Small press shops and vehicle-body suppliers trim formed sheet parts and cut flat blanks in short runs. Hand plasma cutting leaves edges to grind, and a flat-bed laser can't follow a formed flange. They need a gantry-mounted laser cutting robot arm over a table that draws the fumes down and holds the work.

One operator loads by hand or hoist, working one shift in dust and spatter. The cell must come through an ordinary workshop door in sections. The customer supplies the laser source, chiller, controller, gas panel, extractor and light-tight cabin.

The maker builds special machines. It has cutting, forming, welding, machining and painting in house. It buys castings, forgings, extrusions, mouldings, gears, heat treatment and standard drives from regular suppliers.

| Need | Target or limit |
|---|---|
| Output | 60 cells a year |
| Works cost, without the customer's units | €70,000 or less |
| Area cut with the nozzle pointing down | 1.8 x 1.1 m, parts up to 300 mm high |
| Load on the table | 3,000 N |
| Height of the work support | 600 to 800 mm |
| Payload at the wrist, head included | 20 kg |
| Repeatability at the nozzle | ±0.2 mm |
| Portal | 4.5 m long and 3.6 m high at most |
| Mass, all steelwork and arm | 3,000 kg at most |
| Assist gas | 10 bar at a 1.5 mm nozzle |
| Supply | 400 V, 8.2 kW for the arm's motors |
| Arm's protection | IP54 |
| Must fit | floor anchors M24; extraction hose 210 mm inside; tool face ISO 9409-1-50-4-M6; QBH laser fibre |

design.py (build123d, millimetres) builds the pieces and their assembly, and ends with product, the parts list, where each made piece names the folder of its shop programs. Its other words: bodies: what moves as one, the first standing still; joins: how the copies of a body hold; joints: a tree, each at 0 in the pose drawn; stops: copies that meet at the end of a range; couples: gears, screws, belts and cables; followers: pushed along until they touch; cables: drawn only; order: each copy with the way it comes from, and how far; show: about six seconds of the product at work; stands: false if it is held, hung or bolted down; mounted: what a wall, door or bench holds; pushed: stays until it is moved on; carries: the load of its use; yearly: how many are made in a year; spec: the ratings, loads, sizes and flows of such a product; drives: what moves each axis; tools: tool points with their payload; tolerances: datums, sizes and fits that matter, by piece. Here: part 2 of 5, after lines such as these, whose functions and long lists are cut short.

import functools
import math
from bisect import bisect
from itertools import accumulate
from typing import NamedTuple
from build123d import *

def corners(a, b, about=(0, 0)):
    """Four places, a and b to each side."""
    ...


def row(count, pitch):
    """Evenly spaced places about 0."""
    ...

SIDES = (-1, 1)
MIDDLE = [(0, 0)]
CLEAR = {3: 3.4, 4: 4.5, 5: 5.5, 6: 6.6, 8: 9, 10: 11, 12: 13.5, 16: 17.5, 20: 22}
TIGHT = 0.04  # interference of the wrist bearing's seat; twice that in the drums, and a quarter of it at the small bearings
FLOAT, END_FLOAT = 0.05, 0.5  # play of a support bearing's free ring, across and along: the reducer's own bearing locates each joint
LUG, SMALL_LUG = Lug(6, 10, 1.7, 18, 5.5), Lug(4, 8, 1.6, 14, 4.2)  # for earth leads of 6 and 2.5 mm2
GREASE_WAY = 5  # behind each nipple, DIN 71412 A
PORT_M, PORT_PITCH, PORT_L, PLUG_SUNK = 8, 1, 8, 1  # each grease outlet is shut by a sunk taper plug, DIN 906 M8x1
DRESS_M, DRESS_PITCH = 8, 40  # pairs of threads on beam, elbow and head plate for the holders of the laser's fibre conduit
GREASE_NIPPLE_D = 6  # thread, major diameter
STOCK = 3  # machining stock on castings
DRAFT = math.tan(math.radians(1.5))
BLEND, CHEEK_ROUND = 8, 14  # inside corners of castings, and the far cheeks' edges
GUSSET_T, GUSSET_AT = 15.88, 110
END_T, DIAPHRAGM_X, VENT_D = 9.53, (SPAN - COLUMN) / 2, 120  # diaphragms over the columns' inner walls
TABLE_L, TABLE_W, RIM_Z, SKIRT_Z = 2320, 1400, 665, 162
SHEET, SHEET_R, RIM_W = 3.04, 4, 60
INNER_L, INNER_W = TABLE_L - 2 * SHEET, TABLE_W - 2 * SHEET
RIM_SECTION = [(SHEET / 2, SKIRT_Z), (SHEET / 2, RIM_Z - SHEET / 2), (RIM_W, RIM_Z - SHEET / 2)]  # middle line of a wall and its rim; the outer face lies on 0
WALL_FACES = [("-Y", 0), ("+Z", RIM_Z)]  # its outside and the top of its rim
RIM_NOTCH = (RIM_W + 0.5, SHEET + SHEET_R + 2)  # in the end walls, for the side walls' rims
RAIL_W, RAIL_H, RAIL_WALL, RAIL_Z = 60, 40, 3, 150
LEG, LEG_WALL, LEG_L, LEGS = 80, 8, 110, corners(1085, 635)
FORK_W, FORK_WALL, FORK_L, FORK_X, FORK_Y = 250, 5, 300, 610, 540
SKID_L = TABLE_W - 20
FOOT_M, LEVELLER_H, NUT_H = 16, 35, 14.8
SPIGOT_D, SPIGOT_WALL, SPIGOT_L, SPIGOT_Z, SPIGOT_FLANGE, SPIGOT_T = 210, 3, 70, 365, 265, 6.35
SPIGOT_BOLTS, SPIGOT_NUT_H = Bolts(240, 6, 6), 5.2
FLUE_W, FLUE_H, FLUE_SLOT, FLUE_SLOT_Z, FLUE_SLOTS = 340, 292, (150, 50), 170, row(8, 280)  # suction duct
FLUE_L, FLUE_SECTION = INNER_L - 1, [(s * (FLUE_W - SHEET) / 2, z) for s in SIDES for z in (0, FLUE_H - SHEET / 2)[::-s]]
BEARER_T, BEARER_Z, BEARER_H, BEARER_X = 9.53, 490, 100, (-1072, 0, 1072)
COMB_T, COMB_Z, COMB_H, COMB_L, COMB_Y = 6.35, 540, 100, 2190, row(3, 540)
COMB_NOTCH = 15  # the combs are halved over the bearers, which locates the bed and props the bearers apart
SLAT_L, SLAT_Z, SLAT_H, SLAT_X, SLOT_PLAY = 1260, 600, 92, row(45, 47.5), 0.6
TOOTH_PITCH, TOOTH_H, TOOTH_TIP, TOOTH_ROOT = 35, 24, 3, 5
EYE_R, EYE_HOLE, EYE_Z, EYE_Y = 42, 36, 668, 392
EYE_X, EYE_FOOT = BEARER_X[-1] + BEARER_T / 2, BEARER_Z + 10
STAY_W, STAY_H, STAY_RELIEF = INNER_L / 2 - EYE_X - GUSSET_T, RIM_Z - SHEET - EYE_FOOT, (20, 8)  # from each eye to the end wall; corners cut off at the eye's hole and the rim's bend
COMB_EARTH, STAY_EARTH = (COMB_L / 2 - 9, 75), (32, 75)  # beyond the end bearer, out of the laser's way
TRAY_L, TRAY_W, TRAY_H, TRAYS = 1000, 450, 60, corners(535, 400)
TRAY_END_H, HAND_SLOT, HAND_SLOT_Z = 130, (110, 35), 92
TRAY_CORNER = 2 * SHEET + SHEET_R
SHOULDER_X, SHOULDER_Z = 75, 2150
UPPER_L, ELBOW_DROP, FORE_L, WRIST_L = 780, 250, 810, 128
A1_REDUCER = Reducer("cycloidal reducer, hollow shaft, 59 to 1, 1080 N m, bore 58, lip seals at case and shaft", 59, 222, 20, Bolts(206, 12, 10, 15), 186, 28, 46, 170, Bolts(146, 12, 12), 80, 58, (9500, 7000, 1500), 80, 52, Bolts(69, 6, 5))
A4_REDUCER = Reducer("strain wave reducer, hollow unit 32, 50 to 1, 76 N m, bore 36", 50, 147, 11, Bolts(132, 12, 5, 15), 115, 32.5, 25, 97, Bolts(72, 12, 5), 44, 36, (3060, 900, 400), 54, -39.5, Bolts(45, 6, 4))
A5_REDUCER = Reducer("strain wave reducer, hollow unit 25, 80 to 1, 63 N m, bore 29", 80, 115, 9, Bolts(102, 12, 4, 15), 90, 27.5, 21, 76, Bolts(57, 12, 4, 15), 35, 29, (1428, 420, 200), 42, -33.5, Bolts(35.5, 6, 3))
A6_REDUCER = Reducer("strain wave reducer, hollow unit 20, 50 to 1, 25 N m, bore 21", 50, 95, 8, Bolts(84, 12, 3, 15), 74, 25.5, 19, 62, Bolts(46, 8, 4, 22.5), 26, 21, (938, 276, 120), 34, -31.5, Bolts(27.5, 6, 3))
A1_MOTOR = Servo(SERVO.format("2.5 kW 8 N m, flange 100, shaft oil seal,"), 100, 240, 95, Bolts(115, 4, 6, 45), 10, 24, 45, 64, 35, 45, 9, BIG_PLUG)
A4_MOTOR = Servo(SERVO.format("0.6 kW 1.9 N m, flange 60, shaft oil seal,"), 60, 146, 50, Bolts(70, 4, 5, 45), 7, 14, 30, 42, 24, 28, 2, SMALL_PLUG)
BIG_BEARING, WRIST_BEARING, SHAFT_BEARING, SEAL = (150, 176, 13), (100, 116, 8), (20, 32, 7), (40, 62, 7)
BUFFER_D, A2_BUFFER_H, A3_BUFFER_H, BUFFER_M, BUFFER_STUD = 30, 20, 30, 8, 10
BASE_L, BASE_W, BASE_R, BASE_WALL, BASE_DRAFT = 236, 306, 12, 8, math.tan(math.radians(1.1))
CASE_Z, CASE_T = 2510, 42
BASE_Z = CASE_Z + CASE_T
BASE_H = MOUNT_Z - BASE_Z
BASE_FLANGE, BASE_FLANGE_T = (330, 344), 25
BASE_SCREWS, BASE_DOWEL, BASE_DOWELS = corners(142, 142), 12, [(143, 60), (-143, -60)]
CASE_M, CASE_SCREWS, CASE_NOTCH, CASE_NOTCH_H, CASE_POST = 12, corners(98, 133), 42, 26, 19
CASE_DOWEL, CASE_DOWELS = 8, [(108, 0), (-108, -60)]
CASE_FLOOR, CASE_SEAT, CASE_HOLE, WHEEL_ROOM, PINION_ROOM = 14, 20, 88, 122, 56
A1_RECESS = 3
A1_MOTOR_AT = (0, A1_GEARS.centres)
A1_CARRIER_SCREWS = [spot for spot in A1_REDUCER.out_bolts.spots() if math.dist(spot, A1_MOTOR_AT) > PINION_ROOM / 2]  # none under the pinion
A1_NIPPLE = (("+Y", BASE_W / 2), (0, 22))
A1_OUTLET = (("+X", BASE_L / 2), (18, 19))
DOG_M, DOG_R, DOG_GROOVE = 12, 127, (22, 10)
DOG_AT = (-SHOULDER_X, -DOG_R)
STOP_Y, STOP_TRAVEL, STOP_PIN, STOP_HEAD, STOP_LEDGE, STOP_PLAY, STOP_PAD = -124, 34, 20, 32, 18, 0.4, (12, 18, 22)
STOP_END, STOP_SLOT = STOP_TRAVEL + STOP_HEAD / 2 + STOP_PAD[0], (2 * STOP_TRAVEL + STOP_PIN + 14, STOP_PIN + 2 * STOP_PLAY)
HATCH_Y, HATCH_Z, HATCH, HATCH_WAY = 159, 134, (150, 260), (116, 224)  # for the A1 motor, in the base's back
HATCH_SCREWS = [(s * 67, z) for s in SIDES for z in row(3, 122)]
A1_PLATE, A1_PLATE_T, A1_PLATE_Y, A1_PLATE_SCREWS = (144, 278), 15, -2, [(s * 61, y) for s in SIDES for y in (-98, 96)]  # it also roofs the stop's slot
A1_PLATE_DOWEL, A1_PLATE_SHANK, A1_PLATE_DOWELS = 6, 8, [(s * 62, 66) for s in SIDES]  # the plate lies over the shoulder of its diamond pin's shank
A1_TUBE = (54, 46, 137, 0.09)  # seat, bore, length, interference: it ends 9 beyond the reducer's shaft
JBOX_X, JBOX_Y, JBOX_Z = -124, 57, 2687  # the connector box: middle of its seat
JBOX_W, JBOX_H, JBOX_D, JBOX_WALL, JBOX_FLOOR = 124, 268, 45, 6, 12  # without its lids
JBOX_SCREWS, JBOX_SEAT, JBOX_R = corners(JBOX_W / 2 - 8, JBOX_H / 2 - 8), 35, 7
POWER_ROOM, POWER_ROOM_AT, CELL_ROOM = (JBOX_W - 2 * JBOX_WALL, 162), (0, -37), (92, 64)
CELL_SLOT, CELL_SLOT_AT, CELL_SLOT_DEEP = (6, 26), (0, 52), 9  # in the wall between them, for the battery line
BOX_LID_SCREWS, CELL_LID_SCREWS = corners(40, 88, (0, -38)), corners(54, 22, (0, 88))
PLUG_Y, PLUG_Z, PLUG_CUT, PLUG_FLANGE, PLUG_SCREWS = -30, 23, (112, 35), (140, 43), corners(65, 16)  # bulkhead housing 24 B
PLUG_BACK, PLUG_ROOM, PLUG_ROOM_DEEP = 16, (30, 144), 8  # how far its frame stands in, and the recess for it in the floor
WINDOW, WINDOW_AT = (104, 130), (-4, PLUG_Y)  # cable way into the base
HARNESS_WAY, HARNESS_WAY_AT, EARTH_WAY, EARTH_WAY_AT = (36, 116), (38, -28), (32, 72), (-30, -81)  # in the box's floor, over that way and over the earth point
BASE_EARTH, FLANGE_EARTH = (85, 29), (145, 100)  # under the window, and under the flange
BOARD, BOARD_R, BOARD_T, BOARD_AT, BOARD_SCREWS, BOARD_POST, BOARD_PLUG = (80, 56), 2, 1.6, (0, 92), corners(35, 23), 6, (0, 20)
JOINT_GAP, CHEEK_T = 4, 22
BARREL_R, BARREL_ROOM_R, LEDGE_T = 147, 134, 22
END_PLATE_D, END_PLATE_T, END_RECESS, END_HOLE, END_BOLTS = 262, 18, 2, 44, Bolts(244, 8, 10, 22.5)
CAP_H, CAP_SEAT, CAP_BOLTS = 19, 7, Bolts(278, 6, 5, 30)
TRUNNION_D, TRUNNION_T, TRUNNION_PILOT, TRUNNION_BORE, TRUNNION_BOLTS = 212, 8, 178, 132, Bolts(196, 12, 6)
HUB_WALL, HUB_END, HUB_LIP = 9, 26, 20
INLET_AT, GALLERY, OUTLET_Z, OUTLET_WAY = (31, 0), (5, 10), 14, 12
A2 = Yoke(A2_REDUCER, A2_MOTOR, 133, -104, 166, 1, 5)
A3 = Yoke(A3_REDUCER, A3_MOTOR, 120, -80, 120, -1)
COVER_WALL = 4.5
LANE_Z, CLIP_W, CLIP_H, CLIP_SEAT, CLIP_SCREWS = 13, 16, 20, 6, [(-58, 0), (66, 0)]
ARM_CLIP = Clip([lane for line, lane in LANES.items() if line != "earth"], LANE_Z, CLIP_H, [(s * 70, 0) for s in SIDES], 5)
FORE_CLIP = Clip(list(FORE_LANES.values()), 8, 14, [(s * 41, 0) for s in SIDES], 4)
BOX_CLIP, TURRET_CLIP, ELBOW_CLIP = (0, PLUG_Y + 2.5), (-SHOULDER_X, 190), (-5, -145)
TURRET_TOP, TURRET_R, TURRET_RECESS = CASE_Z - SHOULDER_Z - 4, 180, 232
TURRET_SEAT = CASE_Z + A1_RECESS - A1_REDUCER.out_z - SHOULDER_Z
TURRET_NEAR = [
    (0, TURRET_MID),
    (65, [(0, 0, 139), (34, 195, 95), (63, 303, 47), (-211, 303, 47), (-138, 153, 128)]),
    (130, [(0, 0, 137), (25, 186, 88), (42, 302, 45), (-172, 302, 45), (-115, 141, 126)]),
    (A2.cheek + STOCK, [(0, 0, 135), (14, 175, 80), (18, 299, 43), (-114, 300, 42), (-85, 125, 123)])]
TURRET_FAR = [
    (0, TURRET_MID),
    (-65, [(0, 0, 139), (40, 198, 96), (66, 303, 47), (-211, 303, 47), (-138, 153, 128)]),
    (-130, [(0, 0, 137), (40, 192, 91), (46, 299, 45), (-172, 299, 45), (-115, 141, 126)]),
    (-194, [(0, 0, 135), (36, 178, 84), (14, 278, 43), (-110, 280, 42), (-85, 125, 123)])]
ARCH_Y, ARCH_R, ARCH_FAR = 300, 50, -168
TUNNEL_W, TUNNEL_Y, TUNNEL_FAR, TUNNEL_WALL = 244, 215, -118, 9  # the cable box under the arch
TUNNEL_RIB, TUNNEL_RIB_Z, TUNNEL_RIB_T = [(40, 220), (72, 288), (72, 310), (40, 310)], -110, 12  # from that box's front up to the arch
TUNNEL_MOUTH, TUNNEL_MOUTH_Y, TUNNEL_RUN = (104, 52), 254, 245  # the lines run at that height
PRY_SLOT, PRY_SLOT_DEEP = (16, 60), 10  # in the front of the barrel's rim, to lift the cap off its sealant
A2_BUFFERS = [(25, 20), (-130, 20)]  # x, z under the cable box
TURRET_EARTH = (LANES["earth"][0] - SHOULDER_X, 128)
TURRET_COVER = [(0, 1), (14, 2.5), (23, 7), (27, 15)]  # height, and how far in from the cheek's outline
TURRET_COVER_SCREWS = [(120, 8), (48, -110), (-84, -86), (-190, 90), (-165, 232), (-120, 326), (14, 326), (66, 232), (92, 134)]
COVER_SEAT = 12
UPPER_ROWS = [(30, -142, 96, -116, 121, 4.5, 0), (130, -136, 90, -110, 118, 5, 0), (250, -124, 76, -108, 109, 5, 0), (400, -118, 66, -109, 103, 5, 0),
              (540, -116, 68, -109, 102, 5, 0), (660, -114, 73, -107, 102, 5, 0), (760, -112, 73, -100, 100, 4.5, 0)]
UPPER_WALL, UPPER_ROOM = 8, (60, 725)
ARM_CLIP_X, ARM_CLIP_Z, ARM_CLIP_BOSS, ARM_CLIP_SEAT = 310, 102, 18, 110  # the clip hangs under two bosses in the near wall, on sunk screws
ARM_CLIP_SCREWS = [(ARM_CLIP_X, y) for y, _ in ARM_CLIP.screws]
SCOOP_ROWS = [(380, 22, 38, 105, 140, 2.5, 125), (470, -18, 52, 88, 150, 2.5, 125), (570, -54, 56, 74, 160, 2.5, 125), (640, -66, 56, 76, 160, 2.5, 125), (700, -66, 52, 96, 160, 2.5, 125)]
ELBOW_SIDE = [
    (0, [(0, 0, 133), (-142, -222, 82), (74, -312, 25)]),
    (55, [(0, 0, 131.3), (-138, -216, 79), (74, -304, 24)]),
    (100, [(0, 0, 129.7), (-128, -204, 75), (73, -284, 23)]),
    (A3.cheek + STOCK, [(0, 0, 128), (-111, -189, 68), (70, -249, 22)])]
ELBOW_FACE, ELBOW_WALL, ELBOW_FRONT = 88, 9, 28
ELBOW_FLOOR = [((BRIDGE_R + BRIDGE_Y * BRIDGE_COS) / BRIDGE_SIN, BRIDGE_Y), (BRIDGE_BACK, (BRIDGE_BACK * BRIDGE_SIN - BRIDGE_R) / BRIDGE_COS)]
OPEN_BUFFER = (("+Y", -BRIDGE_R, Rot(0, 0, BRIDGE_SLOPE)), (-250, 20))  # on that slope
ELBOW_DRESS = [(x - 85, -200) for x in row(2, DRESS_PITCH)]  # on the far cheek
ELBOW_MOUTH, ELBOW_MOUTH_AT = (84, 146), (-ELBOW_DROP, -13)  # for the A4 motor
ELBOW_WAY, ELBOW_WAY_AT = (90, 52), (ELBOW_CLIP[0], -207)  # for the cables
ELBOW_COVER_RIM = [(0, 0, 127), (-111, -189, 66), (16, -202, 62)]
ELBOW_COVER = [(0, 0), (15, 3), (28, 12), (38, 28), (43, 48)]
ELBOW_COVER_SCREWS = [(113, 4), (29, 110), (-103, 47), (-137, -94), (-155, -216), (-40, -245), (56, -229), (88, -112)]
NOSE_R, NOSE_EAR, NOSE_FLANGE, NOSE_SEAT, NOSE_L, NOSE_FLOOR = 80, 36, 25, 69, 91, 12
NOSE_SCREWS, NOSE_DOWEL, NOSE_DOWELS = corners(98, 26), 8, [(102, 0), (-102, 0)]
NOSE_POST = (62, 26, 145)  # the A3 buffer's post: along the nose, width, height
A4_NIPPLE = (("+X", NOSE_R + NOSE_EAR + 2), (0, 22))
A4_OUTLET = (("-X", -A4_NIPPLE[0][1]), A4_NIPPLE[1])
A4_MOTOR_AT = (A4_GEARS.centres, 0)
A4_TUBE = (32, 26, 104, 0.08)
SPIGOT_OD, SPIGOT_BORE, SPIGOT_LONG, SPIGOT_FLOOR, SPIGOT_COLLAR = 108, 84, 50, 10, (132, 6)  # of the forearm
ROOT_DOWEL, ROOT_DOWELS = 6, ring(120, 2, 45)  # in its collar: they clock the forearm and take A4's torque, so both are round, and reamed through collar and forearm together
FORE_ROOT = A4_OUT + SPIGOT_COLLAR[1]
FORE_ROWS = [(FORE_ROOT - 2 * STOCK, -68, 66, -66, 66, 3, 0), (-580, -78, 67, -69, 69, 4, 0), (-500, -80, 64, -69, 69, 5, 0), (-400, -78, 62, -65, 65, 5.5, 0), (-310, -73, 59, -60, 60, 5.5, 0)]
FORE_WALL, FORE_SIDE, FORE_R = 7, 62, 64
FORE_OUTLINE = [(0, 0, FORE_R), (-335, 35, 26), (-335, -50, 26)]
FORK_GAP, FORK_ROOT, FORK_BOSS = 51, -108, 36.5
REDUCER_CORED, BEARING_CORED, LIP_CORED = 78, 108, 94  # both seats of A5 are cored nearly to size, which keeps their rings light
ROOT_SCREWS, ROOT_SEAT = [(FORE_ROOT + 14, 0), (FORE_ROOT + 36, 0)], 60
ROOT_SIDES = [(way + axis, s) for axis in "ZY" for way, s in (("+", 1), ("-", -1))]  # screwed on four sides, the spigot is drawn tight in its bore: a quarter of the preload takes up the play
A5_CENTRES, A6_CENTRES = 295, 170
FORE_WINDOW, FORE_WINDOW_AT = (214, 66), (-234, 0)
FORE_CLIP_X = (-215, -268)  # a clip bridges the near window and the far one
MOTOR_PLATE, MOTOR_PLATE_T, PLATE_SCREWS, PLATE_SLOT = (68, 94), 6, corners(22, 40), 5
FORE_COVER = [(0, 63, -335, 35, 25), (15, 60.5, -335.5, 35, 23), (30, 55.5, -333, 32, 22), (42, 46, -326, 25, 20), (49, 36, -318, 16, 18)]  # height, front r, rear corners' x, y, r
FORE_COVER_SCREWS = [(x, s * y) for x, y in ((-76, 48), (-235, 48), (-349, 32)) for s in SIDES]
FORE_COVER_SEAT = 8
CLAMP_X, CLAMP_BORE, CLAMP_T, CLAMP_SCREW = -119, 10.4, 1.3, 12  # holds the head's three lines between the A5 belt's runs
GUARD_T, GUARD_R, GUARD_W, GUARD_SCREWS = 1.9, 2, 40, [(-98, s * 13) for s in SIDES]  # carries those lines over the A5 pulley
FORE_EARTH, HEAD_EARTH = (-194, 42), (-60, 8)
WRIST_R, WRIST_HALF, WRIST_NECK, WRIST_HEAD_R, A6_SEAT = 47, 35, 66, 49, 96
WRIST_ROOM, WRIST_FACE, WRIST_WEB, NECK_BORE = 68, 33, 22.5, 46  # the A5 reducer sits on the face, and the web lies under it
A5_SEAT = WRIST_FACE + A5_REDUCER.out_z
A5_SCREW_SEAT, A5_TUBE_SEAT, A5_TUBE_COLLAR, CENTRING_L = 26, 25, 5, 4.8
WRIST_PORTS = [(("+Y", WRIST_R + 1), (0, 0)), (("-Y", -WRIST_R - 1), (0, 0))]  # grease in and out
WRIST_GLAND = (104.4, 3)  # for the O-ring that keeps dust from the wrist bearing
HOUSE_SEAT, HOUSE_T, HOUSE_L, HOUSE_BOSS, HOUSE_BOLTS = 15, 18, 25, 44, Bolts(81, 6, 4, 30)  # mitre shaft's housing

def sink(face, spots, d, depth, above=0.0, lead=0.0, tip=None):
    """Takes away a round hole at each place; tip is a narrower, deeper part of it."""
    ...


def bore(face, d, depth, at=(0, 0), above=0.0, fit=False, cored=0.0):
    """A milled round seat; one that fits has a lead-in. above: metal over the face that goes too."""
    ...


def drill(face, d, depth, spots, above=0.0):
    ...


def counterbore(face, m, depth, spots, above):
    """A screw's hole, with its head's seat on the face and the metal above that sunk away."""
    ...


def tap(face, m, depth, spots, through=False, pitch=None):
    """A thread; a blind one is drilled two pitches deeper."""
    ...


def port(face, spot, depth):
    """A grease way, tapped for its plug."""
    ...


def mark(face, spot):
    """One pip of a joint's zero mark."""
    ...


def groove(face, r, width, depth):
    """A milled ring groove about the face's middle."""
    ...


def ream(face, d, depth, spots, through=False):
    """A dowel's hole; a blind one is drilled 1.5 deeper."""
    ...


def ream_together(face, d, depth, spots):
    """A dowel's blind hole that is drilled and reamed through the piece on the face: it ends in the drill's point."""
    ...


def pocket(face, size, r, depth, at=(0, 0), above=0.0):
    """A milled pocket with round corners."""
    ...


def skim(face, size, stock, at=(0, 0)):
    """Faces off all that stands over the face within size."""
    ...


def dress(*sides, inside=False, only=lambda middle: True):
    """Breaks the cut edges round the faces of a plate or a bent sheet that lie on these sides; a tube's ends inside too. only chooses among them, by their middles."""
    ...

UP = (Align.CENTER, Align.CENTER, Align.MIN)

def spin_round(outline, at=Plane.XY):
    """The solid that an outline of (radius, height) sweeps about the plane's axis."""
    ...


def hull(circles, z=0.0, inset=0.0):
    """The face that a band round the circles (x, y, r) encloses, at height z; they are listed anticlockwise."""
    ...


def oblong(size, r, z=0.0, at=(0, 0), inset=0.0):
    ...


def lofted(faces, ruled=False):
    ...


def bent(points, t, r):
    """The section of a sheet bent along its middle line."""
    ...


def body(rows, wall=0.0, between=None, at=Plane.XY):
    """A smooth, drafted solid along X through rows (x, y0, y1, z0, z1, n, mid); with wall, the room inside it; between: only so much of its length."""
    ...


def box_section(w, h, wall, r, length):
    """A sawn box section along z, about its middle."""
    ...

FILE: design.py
# ================================================================ table
def make_side_wall():
    with BuildPart() as wall:
        extrude(Plane.YZ * bent(RIM_SECTION, SHEET, SHEET_R), TABLE_L / 2, both=True)
        dress(*WALL_FACES)
    return wall.part


def make_end_wall():
    with BuildPart() as wall:
        extrude(Plane.YZ * bent(RIM_SECTION, SHEET, SHEET_R), INNER_W / 2, both=True)
        with Locations(*[(s * TABLE_W / 2, 0, RIM_Z) for s in SIDES]):
            Box(2 * RIM_NOTCH[0], 3 * RIM_W, 2 * RIM_NOTCH[1], mode=Mode.SUBTRACT)
        dress(*WALL_FACES)
    return wall.part


def make_port_wall():
    with BuildPart() as wall:
        add(make_end_wall())
        sink(("-Y", 0), [(0, SPIGOT_Z)], SPIGOT_D - 2 * SPIGOT_WALL, SHEET)
        drill(("-Y", 0), CLEAR[SPIGOT_BOLTS.m], SHEET, SPIGOT_BOLTS.spots((0, SPIGOT_Z)))
    return wall.part


def make_floor_sheet():
    with BuildPart() as floor:
        Box(INNER_L / 2 - 1, INNER_W - 1, SHEET, align=UP)
    return floor.part


def make_long_rail():
    return box_section(RAIL_H, RAIL_W, RAIL_WALL, 2 * RAIL_WALL, INNER_L)


def make_cross_rail():
    return box_section(RAIL_W, RAIL_H, RAIL_WALL, 2 * RAIL_WALL, INNER_W - 2 * RAIL_W)


def make_fork_pocket():
    return box_section(FORK_W, LEG, FORK_WALL, 2 * FORK_WALL, FORK_L)


def make_skid():
    with BuildPart() as skid:
        add(box_section(LEG, LEG, FORK_WALL, 2 * FORK_WALL, SKID_L))
        dress(("+Z", SKID_L / 2), ("-Z", -SKID_L / 2), inside=True)
    return skid.part


def make_leg():
    with BuildPart() as leg:
        add(box_section(LEG, LEG, LEG_WALL, LEG_WALL + 4, LEG_L))
        tap(("-Y", -LEG / 2), FOOT_M, LEG_WALL, MIDDLE, through=True)
        tap(("+X", LEG / 2), LUG.m, LEG_WALL, MIDDLE, through=True)
    return leg.part


def make_flue():
    with BuildPart() as flue:
        extrude(Plane.YZ * bent(FLUE_SECTION, SHEET, SHEET_R), FLUE_L / 2, both=True)
        with BuildSketch(Plane.XZ):
            with Locations(*[(x, FLUE_SLOT_Z) for x in FLUE_SLOTS]):
                SlotOverall(*FLUE_SLOT)
        extrude(amount=FLUE_W, both=True, mode=Mode.SUBTRACT)
    return flue.part


def slotted_bar(length, height, t, slots, width, floor, notches=()):
    with BuildPart() as bar:
        with BuildSketch():
            Rectangle(length, height, align=(Align.CENTER, Align.MIN))
            with Locations(*[(x, floor) for x in slots]):
                Rectangle(width + SLOT_PLAY, height, align=(Align.CENTER, Align.MIN), mode=Mode.SUBTRACT)
            for x in notches:
                with Locations((x, 0)):
                    Rectangle(BEARER_T + SLOT_PLAY, 2 * COMB_NOTCH, mode=Mode.SUBTRACT)
        extrude(amount=t)
    return bar.part


def make_bearer():
    return slotted_bar(INNER_W, BEARER_H, BEARER_T, COMB_Y, COMB_T, COMB_Z + COMB_NOTCH - BEARER_Z)


def make_comb():
    with BuildPart() as comb:
        add(slotted_bar(COMB_L, COMB_H, COMB_T, SLAT_X, SHEET, SLAT_Z - COMB_Z, BEARER_X))
        tap(("+Z", COMB_T), LUG.m, COMB_T, [COMB_EARTH], through=True)
    return comb.part


def make_slat():
    root, half = SLAT_H - TOOTH_H, (TOOTH_PITCH - TOOTH_ROOT) / 2
    teeth = [p for x in row(SLAT_L // TOOTH_PITCH, TOOTH_PITCH)[::-1] for p in ((x + half, root), (x + TOOTH_TIP / 2, SLAT_H), (x - TOOTH_TIP / 2, SLAT_H), (x - half, root))]
    with BuildPart() as slat:
        with BuildSketch():
            Polygon((teeth[-1][0], 0), (teeth[0][0], 0), *teeth, align=None)
        extrude(amount=SHEET)
    return slat.part


def make_lifting_eye():
    with BuildPart() as eye:
        with BuildSketch():
            Circle(EYE_R)
            Rectangle(2 * EYE_R, EYE_Z - EYE_FOOT, align=(Align.CENTER, Align.MAX))
            Circle(EYE_HOLE / 2, mode=Mode.SUBTRACT)
        extrude(amount=GUSSET_T)
    return eye.part


def make_eye_stay():
    """It takes the sling's pull from the eye into the end wall and its rim."""
    eye, bend = STAY_RELIEF
    with BuildPart() as stay:
        with BuildSketch():
            Polygon((0, 0), (STAY_W, 0), (STAY_W, STAY_H - bend), (STAY_W - bend, STAY_H), (eye, STAY_H), (0, STAY_H - eye), align=None)
        extrude(amount=END_T)
        tap(("+Z", END_T), LUG.m, END_T, [STAY_EARTH], through=True)
    return stay.part


def tray_section(across, high):
    return [(s * (across - SHEET) / 2, z) for s in SIDES for z in (high, SHEET / 2)[::-s]]


def make_slag_tray():
    with BuildPart() as tray:
        for plane, across, along, high in ((Plane.XZ, TRAY_L, TRAY_W, TRAY_END_H), (Plane.YZ, TRAY_W, TRAY_L, TRAY_H)):
            extrude(plane * bent(tray_section(across, high), SHEET, SHEET_R), along / 2 - TRAY_CORNER, both=True)
        with BuildSketch(Plane.YZ):
            with Locations((0, HAND_SLOT_Z)):
                SlotOverall(*HAND_SLOT)
        extrude(amount=TRAY_L, both=True, mode=Mode.SUBTRACT)
    return tray.part


def make_spigot():
    with BuildPart() as tube:
        with BuildSketch():
            Circle(SPIGOT_D / 2)
            Circle(SPIGOT_D / 2 - SPIGOT_WALL, mode=Mode.SUBTRACT)
        extrude(amount=SPIGOT_L - SPIGOT_T)
    return tube.part


def make_spigot_flange():
    with BuildPart() as flange:
        Cylinder(SPIGOT_FLANGE / 2, SPIGOT_T, align=UP)
        Hole(SPIGOT_D / 2 - SPIGOT_WALL)
        with Locations(*SPIGOT_BOLTS.spots()):
            Hole(CLEAR[SPIGOT_BOLTS.m] / 2)
    return flange.part


# ================================================================ castings
# Each has its skin with the machining stock, and the rooms that cores keep free; these run on outside as prints.
def shaft_hole(d, z0, z1, at=Plane.XY):
    """A round core with blunt points, so that its prints draw."""
    return spin_round([(0, z0 - d / 6), (d / 2, z0), (d / 2, z1), (0, z1 + d / 6)], at)


def ridged(low, high, along, pull):
    """A slab from low to high whose two ends lean in from the parting: it gives a barrel's ends their draft."""
    size, lean = 1000, 1000 * DRAFT
    outline = [(low, 0), (low + lean, -size), (high - lean, -size), (high, 0), (high - lean, size), (low + lean, size)]
    across = Vector(along).cross(Vector(pull))
    return Solid.extrude(Face(Wire.make_polygon([Vector(along) * a + Vector(pull) * b - across * size for a, b in outline])), across * 2 * size)


@functools.cache
def base_skin():
    top, neck = BASE_H + STOCK, BASE_H - BASE_FLANGE_T
    grow = (neck + STOCK) * BASE_DRAFT
    pads = [((28, JBOX_W + 4), (JBOX_X + 12, JBOX_Y)), ((HATCH[0] + 4, 28), (0, HATCH_Y - 12))]  # seats of the connector box and the hatch
    with BuildPart() as skin:
        add(lofted([oblong((BASE_L, BASE_W), BASE_R, -STOCK), oblong((BASE_L, BASE_W), BASE_R, neck, inset=-grow)], True))
        add(lofted([oblong(BASE_FLANGE, 20, neck, inset=1), oblong(BASE_FLANGE, 20, top)], True))
        for size, at in pads:
            add(lofted([oblong(size, 6, -STOCK, at), oblong(size, 6, neck, at, -grow)], True))
    return skin.part


@functools.cache
def base_room():
    size, low, high = (BASE_L - 2 * BASE_WALL, BASE_W - 2 * BASE_WALL), -STOCK, BASE_H + STOCK
    with BuildPart() as room:
        add(lofted([oblong(size, 10, low - 30, inset=0.5), oblong(size, 10, high, inset=-5.5), oblong(size, 10, high + 30, inset=-3)], True))
        with Locations(*[(x, y, low) for x, y in CASE_SCREWS]):  # posts for the gear case's screws and dowels
            add(spin_round([(0, 0), (CASE_POST + 5, 0), (CASE_POST + 4, 36), (0, 50)]), mode=Mode.SUBTRACT)
        with Locations(*[(x, y, low) for x, y in CASE_DOWELS]):
            add(spin_round([(0, 0), (12, 0), (11, 24), (0, 34)]), mode=Mode.SUBTRACT)
    return room.part


def make_base():
    top, under, side, back = ("+Z", BASE_H), ("-Z", 0), ("-X", JBOX_X), ("+Y", HATCH_Y)
    box_at = (JBOX_Y, JBOX_Z - BASE_Z)
    with BuildPart() as base:
        add(base_skin())
        add(base_room(), mode=Mode.SUBTRACT)
        skim(top, (BASE_FLANGE[0] + 4, BASE_FLANGE[1] + 4), STOCK)
        drill(top, CLEAR[20], BASE_FLANGE_T, BASE_SCREWS)
        ream(top, BASE_DOWEL, BASE_FLANGE_T, BASE_DOWELS, through=True)
        tap(top, LUG.m, BASE_FLANGE_T, [FLANGE_EARTH], through=True)
        skim(under, (BASE_L + 30, BASE_W + 30), STOCK)
        tap(under, CASE_M, 22, CASE_SCREWS)
        ream(under, CASE_DOWEL, 12, CASE_DOWELS)
        pocket(side, (JBOX_W + 44, JBOX_H + 24), 12, 0, (box_at[0], box_at[1] - 11), above=9)
        pocket(side, WINDOW, 15, 18, (box_at[0] + WINDOW_AT[0], box_at[1] + WINDOW_AT[1]))
        tap(side, 5, 15, [(box_at[0] + y, box_at[1] + z) for y, z in JBOX_SCREWS], through=True)
        tap(side, LUG.m, 15, [BASE_EARTH], through=True)
        pocket(back, (HATCH[0] + 44, HATCH[1] + 32), 12, 0, (0, HATCH_Z - 10), above=9)
        pocket(back, HATCH_WAY, 15, 18, (0, HATCH_Z))
        tap(back, 5, 15, [(x, HATCH_Z + z) for x, z in HATCH_SCREWS], through=True)
    return base.part


def barrel(j):
    """The round end of the far cheek."""
    inner = j.far - JOINT_GAP
    return spin_round([(0, inner), (BARREL_R - 2, inner), (BARREL_R + 2, inner - 4), (BARREL_R, j.rim - STOCK), (0, j.rim - STOCK)])


def cheek_rooms(j):
    """The cored bores of both cheeks."""
    far, near, floor = j.reducer.od / 2 + 2 - STOCK, TRUNNION_PILOT / 2 - STOCK, j.ledge + LEDGE_T
    return spin_round([(0, j.cheek + 30), (near - 2, j.cheek + 30), (near, j.cheek + STOCK), (near, j.far), (BARREL_ROOM_R, j.far), (BARREL_ROOM_R - j.taper, floor + 6),
                       (BARREL_ROOM_R - 6, floor), (far, floor), (far, j.rim - STOCK), (far - 2, j.rim - 30), (0, j.rim - 30)])


def machine_cheeks(j, size, at, clip):
    """Seats for the trunnion, the cable clip and the cover on the near cheek, and for the end plate and the cap on the far one."""
    near, seat, far, ledge = ("+Z", j.cheek), ("+Z", j.cheek - TRUNNION_T), ("-Z", j.rim), ("-Z", j.ledge)
    skim(near, size, STOCK, at)
    bore(near, TRUNNION_D + 2, TRUNNION_T, cored=TRUNNION_PILOT - 2 * STOCK)
    bore(seat, TRUNNION_PILOT, CHEEK_T - TRUNNION_T, fit=True, cored=TRUNNION_PILOT - 2 * STOCK)
    tap(seat, TRUNNION_BOLTS.m, CHEEK_T - TRUNNION_T, TRUNNION_BOLTS.spots(), through=True)
    tap(near, 5, 12, [(clip[0] + x, clip[1] + y) for x, y in CLIP_SCREWS])
    skim(far, (2 * BARREL_R + 6, 2 * BARREL_R + 6), STOCK)
    bore(far, END_PLATE_D, j.ledge - j.rim, fit=True, cored=j.reducer.od + 4 - 2 * STOCK)
    bore(ledge, j.reducer.od + 4, LEDGE_T, cored=j.reducer.od + 4 - 2 * STOCK)
    tap(ledge, END_BOLTS.m, LEDGE_T, END_BOLTS.spots(), through=True)
    tap(far, CAP_BOLTS.m, 11, CAP_BOLTS.spots())
    drill(("-Y", -BARREL_R - 2) if j.outlet > 0 else ("+Y", BARREL_R + 2), OUTLET_WAY, BARREL_R + 3 + j.taper - BARREL_ROOM_R, [(0, j.far - OUTLET_Z)])
    mark(("+X", BARREL_R + 2), (0, j.far - OUTLET_Z))


A1_AXIS = Plane((-SHOULDER_X, 0, 0), x_dir=(1, 0, 0), z_dir=(0, 1, 0))  # in the turret


@functools.cache
def turret_skin():
    with BuildPart() as skin:
        for side in (TURRET_NEAR, TURRET_FAR):
            add(lofted([hull(circles, z) for z, circles in side]))
        fillet(skin.faces().filter_by(GeomType.PLANE).sort_by(Axis.Z)[0].edges(), CHEEK_ROUND)
        flange = spin_round([(0, ARCH_Y + 12), (TURRET_R - 14, ARCH_Y + 12), (TURRET_R, ARCH_Y + 30), (TURRET_R, TURRET_TOP - 4), (TURRET_R - 14, TURRET_TOP + 10), (0, TURRET_TOP + 10)], A1_AXIS)
        add(flange & ridged(0, TURRET_TOP + 5.9, (0, 1, 0), (0, 0, 1)))
        add(barrel(A2))
    return skin.part


@functools.cache
def turret_gap():
    """The room between the cheeks, round the barrel and the cable box."""
    near = A2.near + JOINT_GAP
    with BuildPart() as gap:
        with BuildSketch(Plane.YZ):
            Polygon((-200, ARCH_FAR), (ARCH_Y - 4, ARCH_FAR), (ARCH_Y + 1, 0), (ARCH_Y - 4, near), (-200, near), align=None)
            fillet([v for v in vertices() if v.X > 0 and abs(v.Y) > 1], ARCH_R)
        extrude(amount=400, both=True)
        tunnel = Solid.extrude(tunnel_outline(TUNNEL_FAR), (0, 0, near + 5 - TUNNEL_FAR))
        add(tunnel.fillet(1.5 * BLEND, tunnel.faces().sort_by(Axis.Z)[0].edges()), mode=Mode.SUBTRACT)
        fillet(gap.edges(Select.NEW), BLEND)
        with BuildSketch(Plane.XY.offset(TUNNEL_RIB_Z)):
            Polygon(*TUNNEL_RIB, align=None)
        extrude(amount=TUNNEL_RIB_T, mode=Mode.SUBTRACT)
        add(barrel(A2), mode=Mode.SUBTRACT)
        add(cheek_rooms(A2))
    return gap.part


def tunnel_outline(z, inset=0.0, top=ARCH_Y + 20):
    front, back = TUNNEL_W / 2 - SHOULDER_X, -TUNNEL_W / 2 - SHOULDER_X
    return hull([(front - 14, TUNNEL_Y + 14, 14), (front - 14, top - 14, 14), (back + 14, top - 14, 14), (back + 40, TUNNEL_Y + 40, 40)], z, inset)

@functools.cache
def turret_room():
    """The reducer's recess, the cable box's inside and its mouth in the near cheek."""
    r, seat = A1_REDUCER.body / 2 - STOCK, TURRET_SEAT + STOCK
    with BuildPart() as room:
        add(spin_round([(0, TUNNEL_MOUTH_Y), (r, TUNNEL_MOUTH_Y), (r, seat), (TURRET_RECESS / 2 - STOCK, seat), (TURRET_RECESS / 2 - STOCK, TURRET_TOP + 50), (0, TURRET_TOP + 85)], A1_AXIS))
        extrude(tunnel_outline(TUNNEL_FAR + TUNNEL_WALL, TUNNEL_WALL, ARCH_Y - 5), A2.near - TUNNEL_FAR - TUNNEL_WALL, dir=(0, 0, 1))
        add(lofted([oblong(TUNNEL_MOUTH, 16, z, (-SHOULDER_X, TUNNEL_MOUTH_Y), (z - A2.near) * DRAFT) for z in (A2.near - 5, A2.cheek + 30)], True))
    return room.part


def make_turret():
    top, seat, axis = ("+Y", TURRET_TOP), ("+Y", TURRET_SEAT), (-SHOULDER_X, 0)
    with BuildPart() as turret:
        add(turret_skin())
        add([turret_gap(), turret_room()], mode=Mode.SUBTRACT)
        machine_cheeks(A2, (360, 490), (-37, 104), TURRET_CLIP)
        tap(("+Z", A2.cheek), 6, 13, TURRET_COVER_SCREWS + [TURRET_EARTH])
        pocket(("-Z", A2.rim), PRY_SLOT, 5, PRY_SLOT_DEEP, (BARREL_R, 0))
        skim(top, (2 * TURRET_R + 4, 2 * TURRET_R + 4), 6, axis)
        bore(top, TURRET_RECESS, TURRET_TOP - TURRET_SEAT, axis, cored=A1_REDUCER.body - 2 * STOCK)
        bore(seat, A1_REDUCER.body, TURRET_SEAT - ARCH_Y + 5 + TUNNEL_WALL, axis, fit=True, cored=A1_REDUCER.body - 2 * STOCK)
        tap(seat, A1_REDUCER.bolts.m, 18, A1_REDUCER.bolts.spots(axis))
        tap(top, DOG_M, 23, [DOG_AT])
        mark(top, (TURRET_R - 30 - SHOULDER_X, 0))
        tap(("-Y", TUNNEL_Y), BUFFER_M, TUNNEL_WALL, A2_BUFFERS, through=True)
    return turret.part


def dish(outside, inside, screws, boss, height):
    """A cover as cast, with stock under its rim: its skin, and its room round a drafted boss for each screw."""
    with BuildPart() as room:
        add(lofted(inside))
        for x, y in screws:  # each boss runs out into the wall
            wall = outside[0].outer_wire().closest_points((x, y, -STOCK))[0]
            add(lofted([hull([(x, y, boss / 2), (wall.X, wall.Y, boss / 2 + 3)], z, -1.5 * DRAFT * z) for z in (-2 * STOCK, height)], True), mode=Mode.SUBTRACT)
    return lofted(outside), room.part


def domed(rim, steps, screws, boss):
    height = steps[-1][0]
    outside = [hull(rim, z or -STOCK, inset) for z, inset in steps]
    inside = [hull(rim, z * (1 - COVER_WALL / height) or -STOCK - 1, inset + COVER_WALL * (1 - 0.3 * (z / height) ** 3) + 0.5) for z, inset in steps]
    return dish(outside, inside, screws, boss, height)


def finish_cover(casting, screws, m, seat):
    skin, room = casting
    box = skin.bounding_box()
    with BuildPart() as cover:
        add(skin)
        add(room, mode=Mode.SUBTRACT)
        skim(("-Z", 0), (round(box.size.X) + 6, round(box.size.Y) + 6), STOCK, (round(box.center().X), round(box.center().Y)))
        counterbore(("+Z", seat), m, seat, screws, round(box.max.Z) - seat)
    return cover.part


@functools.cache
def turret_cover_casting():
    return domed(TURRET_NEAR[-1][1], TURRET_COVER, TURRET_COVER_SCREWS, 16)


def make_turret_cover():
    return finish_cover(turret_cover_casting(), TURRET_COVER_SCREWS, 6, COVER_SEAT + 2)


@functools.cache
def elbow_cover_casting():
    return domed(ELBOW_COVER_RIM, ELBOW_COVER, ELBOW_COVER_SCREWS, 16)


def make_elbow_cover():
    return finish_cover(elbow_cover_casting(), ELBOW_COVER_SCREWS, 6, COVER_SEAT + 2)


@functools.cache
def forearm_cover_casting():
    outline = lambda z, r, x, y, c, inset=0: hull([(0, 0, r), (x, y, c), (x, -y, c)], z, inset)
    height = FORE_COVER[-1][0]
    outside = [outline(z or -STOCK, *rest) for z, *rest in FORE_COVER]
    inside = [outline(z * (1 - COVER_WALL / height) or -STOCK - 1, *rest, COVER_WALL * (1 - 0.6 * (z / height) ** 2)) for z, *rest in FORE_COVER]
    return dish(outside, inside, FORE_COVER_SCREWS, 13, height)


def make_forearm_cover():
    return finish_cover(forearm_cover_casting(), FORE_COVER_SCREWS, 4, FORE_COVER_SEAT)


@functools.cache
def joint_cap_casting():
    inner, roof = END_PLATE_D / 2 + 1, CAP_H - COVER_WALL
    casting = []
    for low, r, top, high, corner in ((-STOCK, BARREL_R, BARREL_R - 1.5, CAP_H, 13), (-STOCK - 1, inner, inner - 1, roof, 3)):
        with BuildPart() as solid:
            with BuildSketch(Plane.XZ):
                Polygon((0, low), (r, low), (top, high), (0, high), align=None)
                fillet(vertices().group_by(Axis.Y)[-1].sort_by(Axis.X)[-1], corner)
            revolve(axis=Axis.Z)
        casting.append(solid.part)
    return casting


def make_joint_cap():
    return finish_cover(joint_cap_casting(), CAP_BOLTS.spots(), CAP_BOLTS.m, CAP_SEAT)


ARM_PLANE = Plane((0, 0, 0), x_dir=(1, 0, 0), z_dir=(0, 1, 0))  # the upper arm parts along both its axes
DRUMS = ((A2, 0), (A3, UPPER_L))


@functools.cache
def upper_arm_skin():
    with BuildPart() as skin:
        add(body(UPPER_ROWS, at=ARM_PLANE))
        add(body(SCOOP_ROWS, at=ARM_PLANE), mode=Mode.SUBTRACT)
        for j, x in DRUMS:
            r = j.hub_r
            drum = spin_round([(0, j.far - 7), (r - 12, j.far - 7), (r, j.far + 5), (r, j.near - 5), (r - 12, j.near + 7), (0, j.near + 7)], Plane((x, 0, 0)))
            add(drum & ridged(j.far - 5.5, j.near + 5.5, (0, 0, 1), (0, 1, 0)))
    return skin.part


@functools.cache
def upper_arm_room():
    with BuildPart() as room:
        add(body(UPPER_ROWS, UPPER_WALL, UPPER_ROOM, ARM_PLANE))
        for j, x in DRUMS:  # the drums' end walls stay whole
            for start, end in ((j.far - 30, j.far + HUB_END + 1), (j.near - HUB_LIP - 1, j.near + 30)):
                with Locations((x, 0, start)):
                    Cylinder(j.hub_r - 14, end - start, align=UP, mode=Mode.SUBTRACT)
        with Locations(*[(x, y, ARM_CLIP_Z) for x, y in ARM_CLIP_SCREWS]):
            Cylinder(ARM_CLIP_BOSS / 2, ARM_CLIP_BOSS, align=UP, mode=Mode.SUBTRACT)
        add(body([(x + (x - 540) // 10, *rest) for x, *rest in SCOOP_ROWS], -UPPER_WALL, at=ARM_PLANE), mode=Mode.SUBTRACT)
        for j, x in DRUMS:
            far, near, r = j.reducer.body / 2 - STOCK, BIG_BEARING[1] / 2 - 6, j.hub_r - HUB_WALL
            low, high = j.far + HUB_END, j.near - HUB_LIP
            add(spin_round([(0, j.far - 75), (far, j.far - 50), (far, low), (r - 8, low), (r, low + 8), (r, high - 8), (r - 8, high), (near, high), (near, j.near + 50), (0, j.near + 75)], Plane((x, 0, 0))))
    return room.part


def make_upper_arm():
    with BuildPart() as arm:
        add(upper_arm_skin())
        add(upper_arm_room(), mode=Mode.SUBTRACT)
        for j, x in DRUMS:
            far, near, at = ("-Z", j.far), ("+Z", j.near), (x, 0)
            bore(far, 2 * j.hub_r, 0, at, above=6, cored=j.reducer.body - 2 * STOCK)
            bore(far, j.reducer.body, HUB_END, at, fit=True, cored=j.reducer.body - 2 * STOCK)
            tap(far, j.reducer.bolts.m, 21, j.reducer.bolts.spots(at))
            mark(("+Y", j.hub_r), (x, j.far + HUB_END / 2))
            bore(near, 2 * j.hub_r, 0, at, above=6, cored=BIG_BEARING[1] - 12)
            bore(near, BIG_BEARING[1] - 2 * TIGHT, BIG_BEARING[2], at, fit=True, cored=BIG_BEARING[1] - 12)
        counterbore(("+Z", ARM_CLIP_SEAT), ARM_CLIP.m, ARM_CLIP_SEAT - ARM_CLIP_Z, ARM_CLIP_SCREWS, 10)
    return arm.part


@functools.cache
def elbow_skin():
    with BuildPart() as skin:
        for s in SIDES:
            add(lofted([hull(circles, s * z) for z, circles in ELBOW_SIDE]))
        fillet(skin.faces().filter_by(GeomType.PLANE).sort_by(Axis.Z)[0].edges(), CHEEK_ROUND)
        add(barrel(A3))
    return skin.part


def bridge_outline(z, top=0.0, front=0.0):
    """What is left standing between the cheeks, made smaller by top and front."""
    (a, b), (c, d) = ELBOW_FLOOR
    face = ELBOW_FACE + STOCK - front
    outline = Face(Wire.make_polygon([(x, y, z) for x, y in ((face, -420), (face, b - top), (a, b - top), (c, d - top), (c, -420))]))
    return outline.fillet_2d(1.5 * BLEND, outline.vertices().group_by(Axis.Y)[-1])


@functools.cache
def elbow_gap():
    half = A3.near + JOINT_GAP
    with BuildPart() as gap:
        with Locations((-50, -100)):
            Box(600, 600, 2 * half)
        extrude(bridge_outline(0), half, both=True, mode=Mode.SUBTRACT)
        fillet(gap.edges(Select.LAST).filter_by(lambda e: abs(e.center().Z) > half - 1 and e.center().Y > -390 and e.center().X > ELBOW_FLOOR[1][0] + 1), BLEND)
        add(barrel(A3), mode=Mode.SUBTRACT)
        add(cheek_rooms(A3))
    return gap.part


@functools.cache
def elbow_room():
    with BuildPart() as room:
        for s in SIDES:
            add(lofted([hull(circles, s * z, ELBOW_WALL + z / 30) for z, circles in ELBOW_SIDE]))
        extrude(bridge_outline(0, ELBOW_WALL, ELBOW_FRONT + STOCK), A3.near, both=True, mode=Mode.INTERSECT)
        extrude(Plane.YZ.offset(ELBOW_FACE - ELBOW_FRONT - 10) * oblong(ELBOW_MOUTH, 10, at=ELBOW_MOUTH_AT), ELBOW_FRONT + STOCK + 10, dir=(1, 0, 0))
        add(lofted([oblong(ELBOW_WAY, 16, z, ELBOW_WAY_AT, (z - A3.near) * DRAFT) for z in (A3.near - 10, A3.cheek + 30)], True))
    return room.part


def make_elbow():
    front = ("+X", ELBOW_FACE)
    on_front = lambda spots: [(y - ELBOW_DROP, -x) for x, y in spots]
    with BuildPart() as elbow:
        add(elbow_skin())
        add([elbow_gap(), elbow_room()], mode=Mode.SUBTRACT)
        machine_cheeks(A3, (316, 410), (-26, -72), ELBOW_CLIP)
        tap(("+Z", A3.cheek), 6, 13, ELBOW_COVER_SCREWS)
        pocket(front, (210, 2 * A3.near + 2), 10, 0, (-ELBOW_DROP, 0), above=STOCK + BLEND / 2)
        tap(front, 10, 18, on_front(NOSE_SCREWS))
        ream(front, NOSE_DOWEL, 12, on_front(NOSE_DOWELS))
        tap(OPEN_BUFFER[0], BUFFER_M, ELBOW_WALL, OPEN_BUFFER[1:], through=True)
        tap(("-Z", -ELBOW_SIDE[-1][0]), DRESS_M, 16, ELBOW_DRESS)
    return elbow.part


@functools.cache
def nose_casting():
    """The A4 gear housing, along z from its face on the elbow."""
    outline = lambda z, ear, r: hull([(ear, 0, r), (-ear, 0, r)], z)
    top, (post_z, post_w, post_h) = NOSE_L + STOCK, NOSE_POST
    recess, pit = A4_REDUCER.od / 2 + 1 - STOCK, A4_REDUCER.body / 2 - STOCK
    with BuildPart() as nose:
        add(lofted([outline(-STOCK, NOSE_EAR, NOSE_R + 3), outline(NOSE_FLANGE + 4, NOSE_EAR - 1, NOSE_R + 2), outline(NOSE_SEAT, 6, NOSE_R + 1), outline(top, 0.5, NOSE_R)], True))
        add(lofted([oblong((post_w + 8, post_h - 52), 6, z, (0, post_h / 2 + 30), inset) for z, inset in ((-STOCK, 0), (post_z + post_w / 2 + 4, 2))], True))
        add(spin_round([(0, NOSE_FLOOR + STOCK), (pit - 2, NOSE_FLOOR + STOCK), (pit, NOSE_SEAT + STOCK), (recess - 1, NOSE_SEAT + STOCK), (recess, top), (0, top)]), mode=Mode.SUBTRACT)
    return nose.part


def make_nose():
    front, seat, back = ("+Z", NOSE_L), ("+Z", NOSE_SEAT), ("-Z", 0)
    post_z, post_w, post_h = NOSE_POST
    with BuildPart() as nose:
        add(nose_casting())
        skim(back, (2 * (NOSE_R + NOSE_EAR) + 12, 2 * post_h + 12), STOCK)
        bore(back, A4_MOTOR.pilot, NOSE_SEAT - A4_REDUCER.depth - 2, A4_MOTOR_AT, fit=True)
        ream(back, NOSE_DOWEL, 12, NOSE_DOWELS)
        bore(back, A4_TUBE[0], NOSE_FLOOR + STOCK, fit=True)
        tap(back, A4_MOTOR.bolts.m, NOSE_FLOOR, [s for s in A4_MOTOR.bolts.spots(A4_MOTOR_AT) if s[0] < A4_MOTOR_AT[0]], through=True)
        tap(back, A4_MOTOR.bolts.m, NOSE_FLOOR, [s for s in A4_MOTOR.bolts.spots(A4_MOTOR_AT) if s[0] > A4_MOTOR_AT[0]])
        skim(front, (2 * NOSE_R + 8, 2 * NOSE_R + 8), STOCK)
        bore(front, A4_REDUCER.od + 2, NOSE_L - NOSE_SEAT, cored=A4_REDUCER.body - 12)
        bore(seat, A4_REDUCER.body, NOSE_SEAT - NOSE_FLOOR, fit=True, cored=A4_TUBE[0])
        tap(seat, A4_REDUCER.bolts.m, 16, A4_REDUCER.bolts.spots())
        counterbore(("+Z", NOSE_FLANGE), 10, NOSE_FLANGE, NOSE_SCREWS, NOSE_SEAT - NOSE_FLANGE)
        drill(A4_NIPPLE[0], GREASE_WAY, 44, A4_NIPPLE[1:])
        tap(A4_NIPPLE[0], GREASE_NIPPLE_D, 8, A4_NIPPLE[1:])
        port(*A4_OUTLET, 62)
        mark(("-Y", -NOSE_R - 1), (0, NOSE_L - 5))
        pocket(("+Y", post_h), (post_w + 34, NOSE_L + 20), 10, 0, (0, NOSE_L / 2 - 5), above=4)
        tap(("+Y", post_h), BUFFER_M, BUFFER_STUD + 2, [(0, post_z)])
    return nose.part


@functools.cache
def forearm_skin():
    side = FORE_SIDE + STOCK
    with BuildPart() as skin:
        add(body(FORE_ROWS) & ridged(FORE_ROOT - 4, 0, (1, 0, 0), (0, 0, 1)))
        add(lofted([hull(FORE_OUTLINE, -side), hull(FORE_OUTLINE, 0, -side * DRAFT), hull(FORE_OUTLINE, side)], True))
    return skin.part


@functools.cache
def forearm_fork():
    """The slot for the wrist, round the bosses of its two seats."""
    near, far, lip, step, end = REDUCER_CORED / 2, BEARING_CORED / 2, LIP_CORED / 2, -FORK_BOSS - 9, FORE_SIDE + 25
    with BuildPart() as slot:
        with BuildSketch(Plane.XZ):
            with Locations((FORK_ROOT, 0)):
                RectangleRounded(240, 2 * FORK_GAP, 8, align=(Align.MIN, Align.CENTER))
        extrude(amount=110, both=True)
        for s in SIDES:
            add(spin_round([(0, s * FORK_BOSS), (FORE_R - 1, s * FORK_BOSS), (FORE_R - 1, s * FORE_SIDE), (0, s * FORE_SIDE)]), mode=Mode.SUBTRACT)
        add(spin_round([(0, -end), (far, -end), (far + 1, step), (lip, step), (lip, 0), (near + STOCK, 0), (near, end), (0, end)]))
    return slot.part


@functools.cache
def forearm_room():
    start, end = FORE_ROOT + SPIGOT_LONG + 2, FORE_ROWS[-2][0]
    with BuildPart() as room:
        add(shaft_hole(SPIGOT_OD - 2 * STOCK, FORE_ROOT - 50, start + 5, Plane.YZ))
        add(body(FORE_ROWS, FORE_WALL + 1, (start, end + 30)))
        add(lofted([Plane.YZ.offset(x) * oblong((102 + drop, 92), 24, at=(-drop / 2, 0)) for x, drop in ((end + 20, 14), (FORK_ROOT - 10, 6))], True))
        add(lofted([oblong(FORE_WINDOW, 6, z, FORE_WINDOW_AT, abs(z) * DRAFT - 2) for z in (-FORE_SIDE - 25, 0, FORE_SIDE + 25)], True))
    return room.part


def make_forearm():
    root, near, far = ("-X", FORE_ROOT), ("+Z", FORE_SIDE), ("-Z", -FORE_SIDE)
    ledge, floor = A5_SEAT - A5_REDUCER.flange, WRIST_BEARING[2] + END_FLOAT - WRIST_HALF - HOUSE_SEAT
    with BuildPart() as forearm:
        add(forearm_skin())
        add([forearm_fork(), forearm_room()], mode=Mode.SUBTRACT)
        for face, centres, clip_x in zip((near, far), (A5_CENTRES, A6_CENTRES), FORE_CLIP_X):
            pocket(face, (452, 180), 12, 0, (-140, 0), above=STOCK + 1)
            tap(face, 4, 10, FORE_COVER_SCREWS[2:])
            tap(face, 4, FORE_SIDE - FORK_GAP, FORE_COVER_SCREWS[:2], through=True)
            tap(face, 5, 12, [(x - centres, y) for x, y in PLATE_SCREWS])
            tap(face, FORE_CLIP.m, 12, [(clip_x, y) for y, _ in FORE_CLIP.screws])
        for side, s in ROOT_SIDES:
            counterbore((side, s * ROOT_SEAT), 8, ROOT_SEAT - SPIGOT_OD / 2 + 4, ROOT_SCREWS, 19)
        tap(near, 4, 10, [(CLAMP_X, CLAMP_SCREW), FORE_EARTH])
        tap(near, 4, FORE_SIDE - FORK_GAP, GUARD_SCREWS, through=True)
        bore(near, A5_REDUCER.od + 2, FORE_SIDE - ledge, cored=REDUCER_CORED)
        bore(("+Z", ledge), A5_REDUCER.body, ledge - FORK_BOSS, fit=True, cored=REDUCER_CORED)
        tap(("+Z", ledge), A5_REDUCER.bolts.m, ledge - FORK_BOSS, A5_REDUCER.bolts.spots(), through=True)
        bore(far, WRIST_BEARING[0] + 1, FORE_SIDE - FORK_BOSS, cored=LIP_CORED)
        bore(far, WRIST_BEARING[1] + FLOAT, FORE_SIDE + floor, fit=True, cored=WRIST_BEARING[0])
        bore(("-Z", floor), *WRIST_GLAND, fit=True, cored=WRIST_BEARING[0])
        skim(root, (150, 150), 4)
        bore(root, SPIGOT_OD, SPIGOT_LONG + 2, fit=True, cored=SPIGOT_OD - 2 * STOCK)
        ream_together(root, ROOT_DOWEL, 12, [(y, -x) for x, y in ROOT_DOWELS])
        mark(("+Y", FORE_R - 1), (0, FORK_BOSS + 4))
    return forearm.part


@functools.cache
def wrist_skin():
    side, head = WRIST_HALF + STOCK, WRIST_HEAD_R
    outline = [(0, 0, WRIST_R), (WRIST_NECK - 2, -22, 10), (WRIST_NECK - 2, 22, 10)]
    with BuildPart() as skin:
        add(lofted([hull(outline, -side), hull(outline, 0, -side * DRAFT), hull(outline, side)], True))
        add(spin_round([(0, WRIST_NECK - 11), (head - 6, WRIST_NECK + 1), (head, WRIST_NECK + 8), (head, A6_SEAT + 9), (0, A6_SEAT + 9)], Plane.YZ) & ridged(0, A6_SEAT + STOCK, (1, 0, 0), (0, 0, 1)))
    return skin.part


@functools.cache
def wrist_room():
    side, room, web = WRIST_HALF + STOCK, WRIST_ROOM / 2 - STOCK, WRIST_WEB - STOCK
    neck, pit, floor = NECK_BORE / 2, A6_REDUCER.body / 2 - STOCK, A6_SEAT - A6_REDUCER.depth - 0.5 + STOCK
    with BuildPart() as core:
        add(spin_round([(0, -side - 22), (room - 1, -side - 22), (room, -side), (room, web), (16, web), (15, side + 22), (0, side + 22)]))
        add(spin_round([(0, 20), (neck, 20), (neck, floor), (pit, floor), (pit, A6_SEAT + 34), (0, A6_SEAT + 45)], Plane.YZ))
    return core.part


def make_wrist():
    near, far, front = ("+Z", WRIST_FACE), ("-Z", -WRIST_HALF), ("+X", A6_SEAT)
    with BuildPart() as wrist:
        add(wrist_skin())
        add(wrist_room(), mode=Mode.SUBTRACT)
        for face in (near, far):
            bore(face, 2 * WRIST_NECK - 2, 0, above=WRIST_HALF + STOCK - abs(face[1]), cored=28)
        bore(near, A5_REDUCER.pilot, WRIST_FACE - A5_TUBE_SEAT, fit=True, cored=28)
        bore(near, A5_REDUCER.pilot - 4, WRIST_FACE - WRIST_WEB + STOCK, cored=28)
        bore(far, WRIST_ROOM, WRIST_HALF + WRIST_WEB, fit=True, cored=28)
        tap(far, HOUSE_BOLTS.m, 10.5, HOUSE_BOLTS.spots())
        counterbore(("-Z", A5_SCREW_SEAT), A5_REDUCER.out_bolts.m, WRIST_FACE - A5_SCREW_SEAT, A5_REDUCER.out_bolts.spots(), A5_SCREW_SEAT - WRIST_WEB)
        skim(front, (2 * WRIST_HEAD_R + 4, 2 * WRIST_HEAD_R + 4), STOCK)
        bore(front, A6_REDUCER.body, A6_REDUCER.depth + 0.5, fit=True, cored=NECK_BORE)
        tap(front, A6_REDUCER.bolts.m, 9, A6_REDUCER.bolts.spots())
        for face, spot in WRIST_PORTS:
            tap(face, PORT_M, WRIST_R + 1.5 - WRIST_ROOM / 2, [spot], through=True, pitch=PORT_PITCH)
        mark(("+Y", WRIST_R + 1), (0, WRIST_FACE - 5))
        mark(("+Y", WRIST_HEAD_R), (A6_SEAT - 6, 0))
    return wrist.part


# ================================================================ milled pieces
def make_gear_case():
    top, under = ("+Z", CASE_T), ("-Z", 0)
    with BuildPart() as case:
        extrude(oblong((BASE_L, BASE_W), BASE_R), CASE_T, dir=(0, 0, 1))
        bore(top, WHEEL_ROOM, CASE_T - CASE_FLOOR)
        bore(top, PINION_ROOM, CASE_T - CASE_FLOOR + 4, A1_MOTOR_AT)
        counterbore(("+Z", CASE_SEAT), A1_REDUCER.out_bolts.m, CASE_SEAT, A1_CARRIER_SCREWS, CASE_T - CASE_SEAT)
        drill(top, CLEAR[CASE_M], CASE_T - CASE_NOTCH_H, CASE_SCREWS)
        tap(top, 8, 18, A1_PLATE_SCREWS)
        ream(top, CASE_DOWEL, 12, CASE_DOWELS)
        ream(top, A1_PLATE_DOWEL, 10, A1_PLATE_DOWELS[:1])
        ream(top, A1_PLATE_SHANK, 10, A1_PLATE_DOWELS[1:])
        pocket(top, (2 * STOP_END, STOP_HEAD + STOP_PLAY), 7, CASE_T - STOP_LEDGE, (0, STOP_Y))
        groove(under, DOG_R, *DOG_GROOVE)
        pocket(under, STOP_SLOT, 7, STOP_LEDGE, (0, STOP_Y))
        bore(under, A1_REDUCER.out_d, A1_RECESS, fit=True)
        bore(under, CASE_HOLE, CASE_FLOOR)
        for at in corners(BASE_L / 2 - CASE_NOTCH / 2 + 8, BASE_W / 2 - CASE_NOTCH / 2 + 8):
            pocket(under, (CASE_NOTCH + 16, CASE_NOTCH + 16), 12, CASE_NOTCH_H, at)
        drill(A1_NIPPLE[0], GREASE_WAY, 46, A1_NIPPLE[1:])
        tap(A1_NIPPLE[0], GREASE_NIPPLE_D, 8, A1_NIPPLE[1:])
        port(*A1_OUTLET, 62)
        mark(A1_OUTLET[0], (0, A1_OUTLET[1][1]))
    return case.part


def make_base_hatch():
    with BuildPart() as hatch:
        with BuildSketch():
            RectangleRounded(*HATCH, 8)
            with Locations(*HATCH_SCREWS):
                Circle(CLEAR[5] / 2, mode=Mode.SUBTRACT)
        extrude(amount=SHEET)
    return hatch.part


def make_a1_motor_plate():
    top = ("+Z", A1_PLATE_T)
    with BuildPart() as plate:
        extrude(oblong(A1_PLATE, 10, at=(0, A1_PLATE_Y)), A1_PLATE_T, dir=(0, 0, 1))
        bore(top, A1_MOTOR.pilot, A1_PLATE_T, A1_MOTOR_AT, fit=True)
        bore(top, A1_TUBE[0], A1_PLATE_T, fit=True)
        tap(top, A1_MOTOR.bolts.m, A1_PLATE_T, A1_MOTOR.bolts.spots(A1_MOTOR_AT), through=True)
        drill(top, CLEAR[8], A1_PLATE_T, A1_PLATE_SCREWS)
        ream(top, A1_PLATE_DOWEL, A1_PLATE_T, A1_PLATE_DOWELS, through=True)
    return plate.part

def make_connector_box():
    rim, floor, back = ("+Z", JBOX_D), ("+Z", JBOX_FLOOR), ("-X", -JBOX_W / 2)
    with BuildPart() as box:
        extrude(oblong((JBOX_W, JBOX_H), 5), JBOX_D, dir=(0, 0, 1))
        for size, at in ((POWER_ROOM, POWER_ROOM_AT), (CELL_ROOM, BOARD_AT)):
            pocket(rim, size, JBOX_R, JBOX_D - JBOX_FLOOR, at)
        pocket(rim, CELL_SLOT, 2.7, CELL_SLOT_DEEP, CELL_SLOT_AT)
        pocket(floor, PLUG_ROOM, JBOX_R, PLUG_ROOM_DEEP, ((PLUG_ROOM[0] - POWER_ROOM[0]) / 2, PLUG_Y))
        for size, at in ((HARNESS_WAY, HARNESS_WAY_AT), (EARTH_WAY, EARTH_WAY_AT)):
            pocket(floor, size, JBOX_R, JBOX_FLOOR, at)
        tap(floor, 3, 6, [(BOARD_AT[0] + x, BOARD_AT[1] + y) for x, y in BOARD_SCREWS])
        tap(floor, 5, 7.5, [(BOX_CLIP[0], BOX_CLIP[1] - x) for x, _ in CLIP_SCREWS])
        tap(rim, 4, 11, BOX_LID_SCREWS + CELL_LID_SCREWS)
        counterbore(("+Z", JBOX_SEAT), 5, JBOX_SEAT, JBOX_SCREWS, JBOX_D - JBOX_SEAT)
        pocket(back, PLUG_CUT, 4, JBOX_WALL, (PLUG_Y, PLUG_Z))
        tap(back, 4, JBOX_WALL + 2, [(PLUG_Y + y, PLUG_Z + z) for y, z in PLUG_SCREWS], through=True)
    return box.part
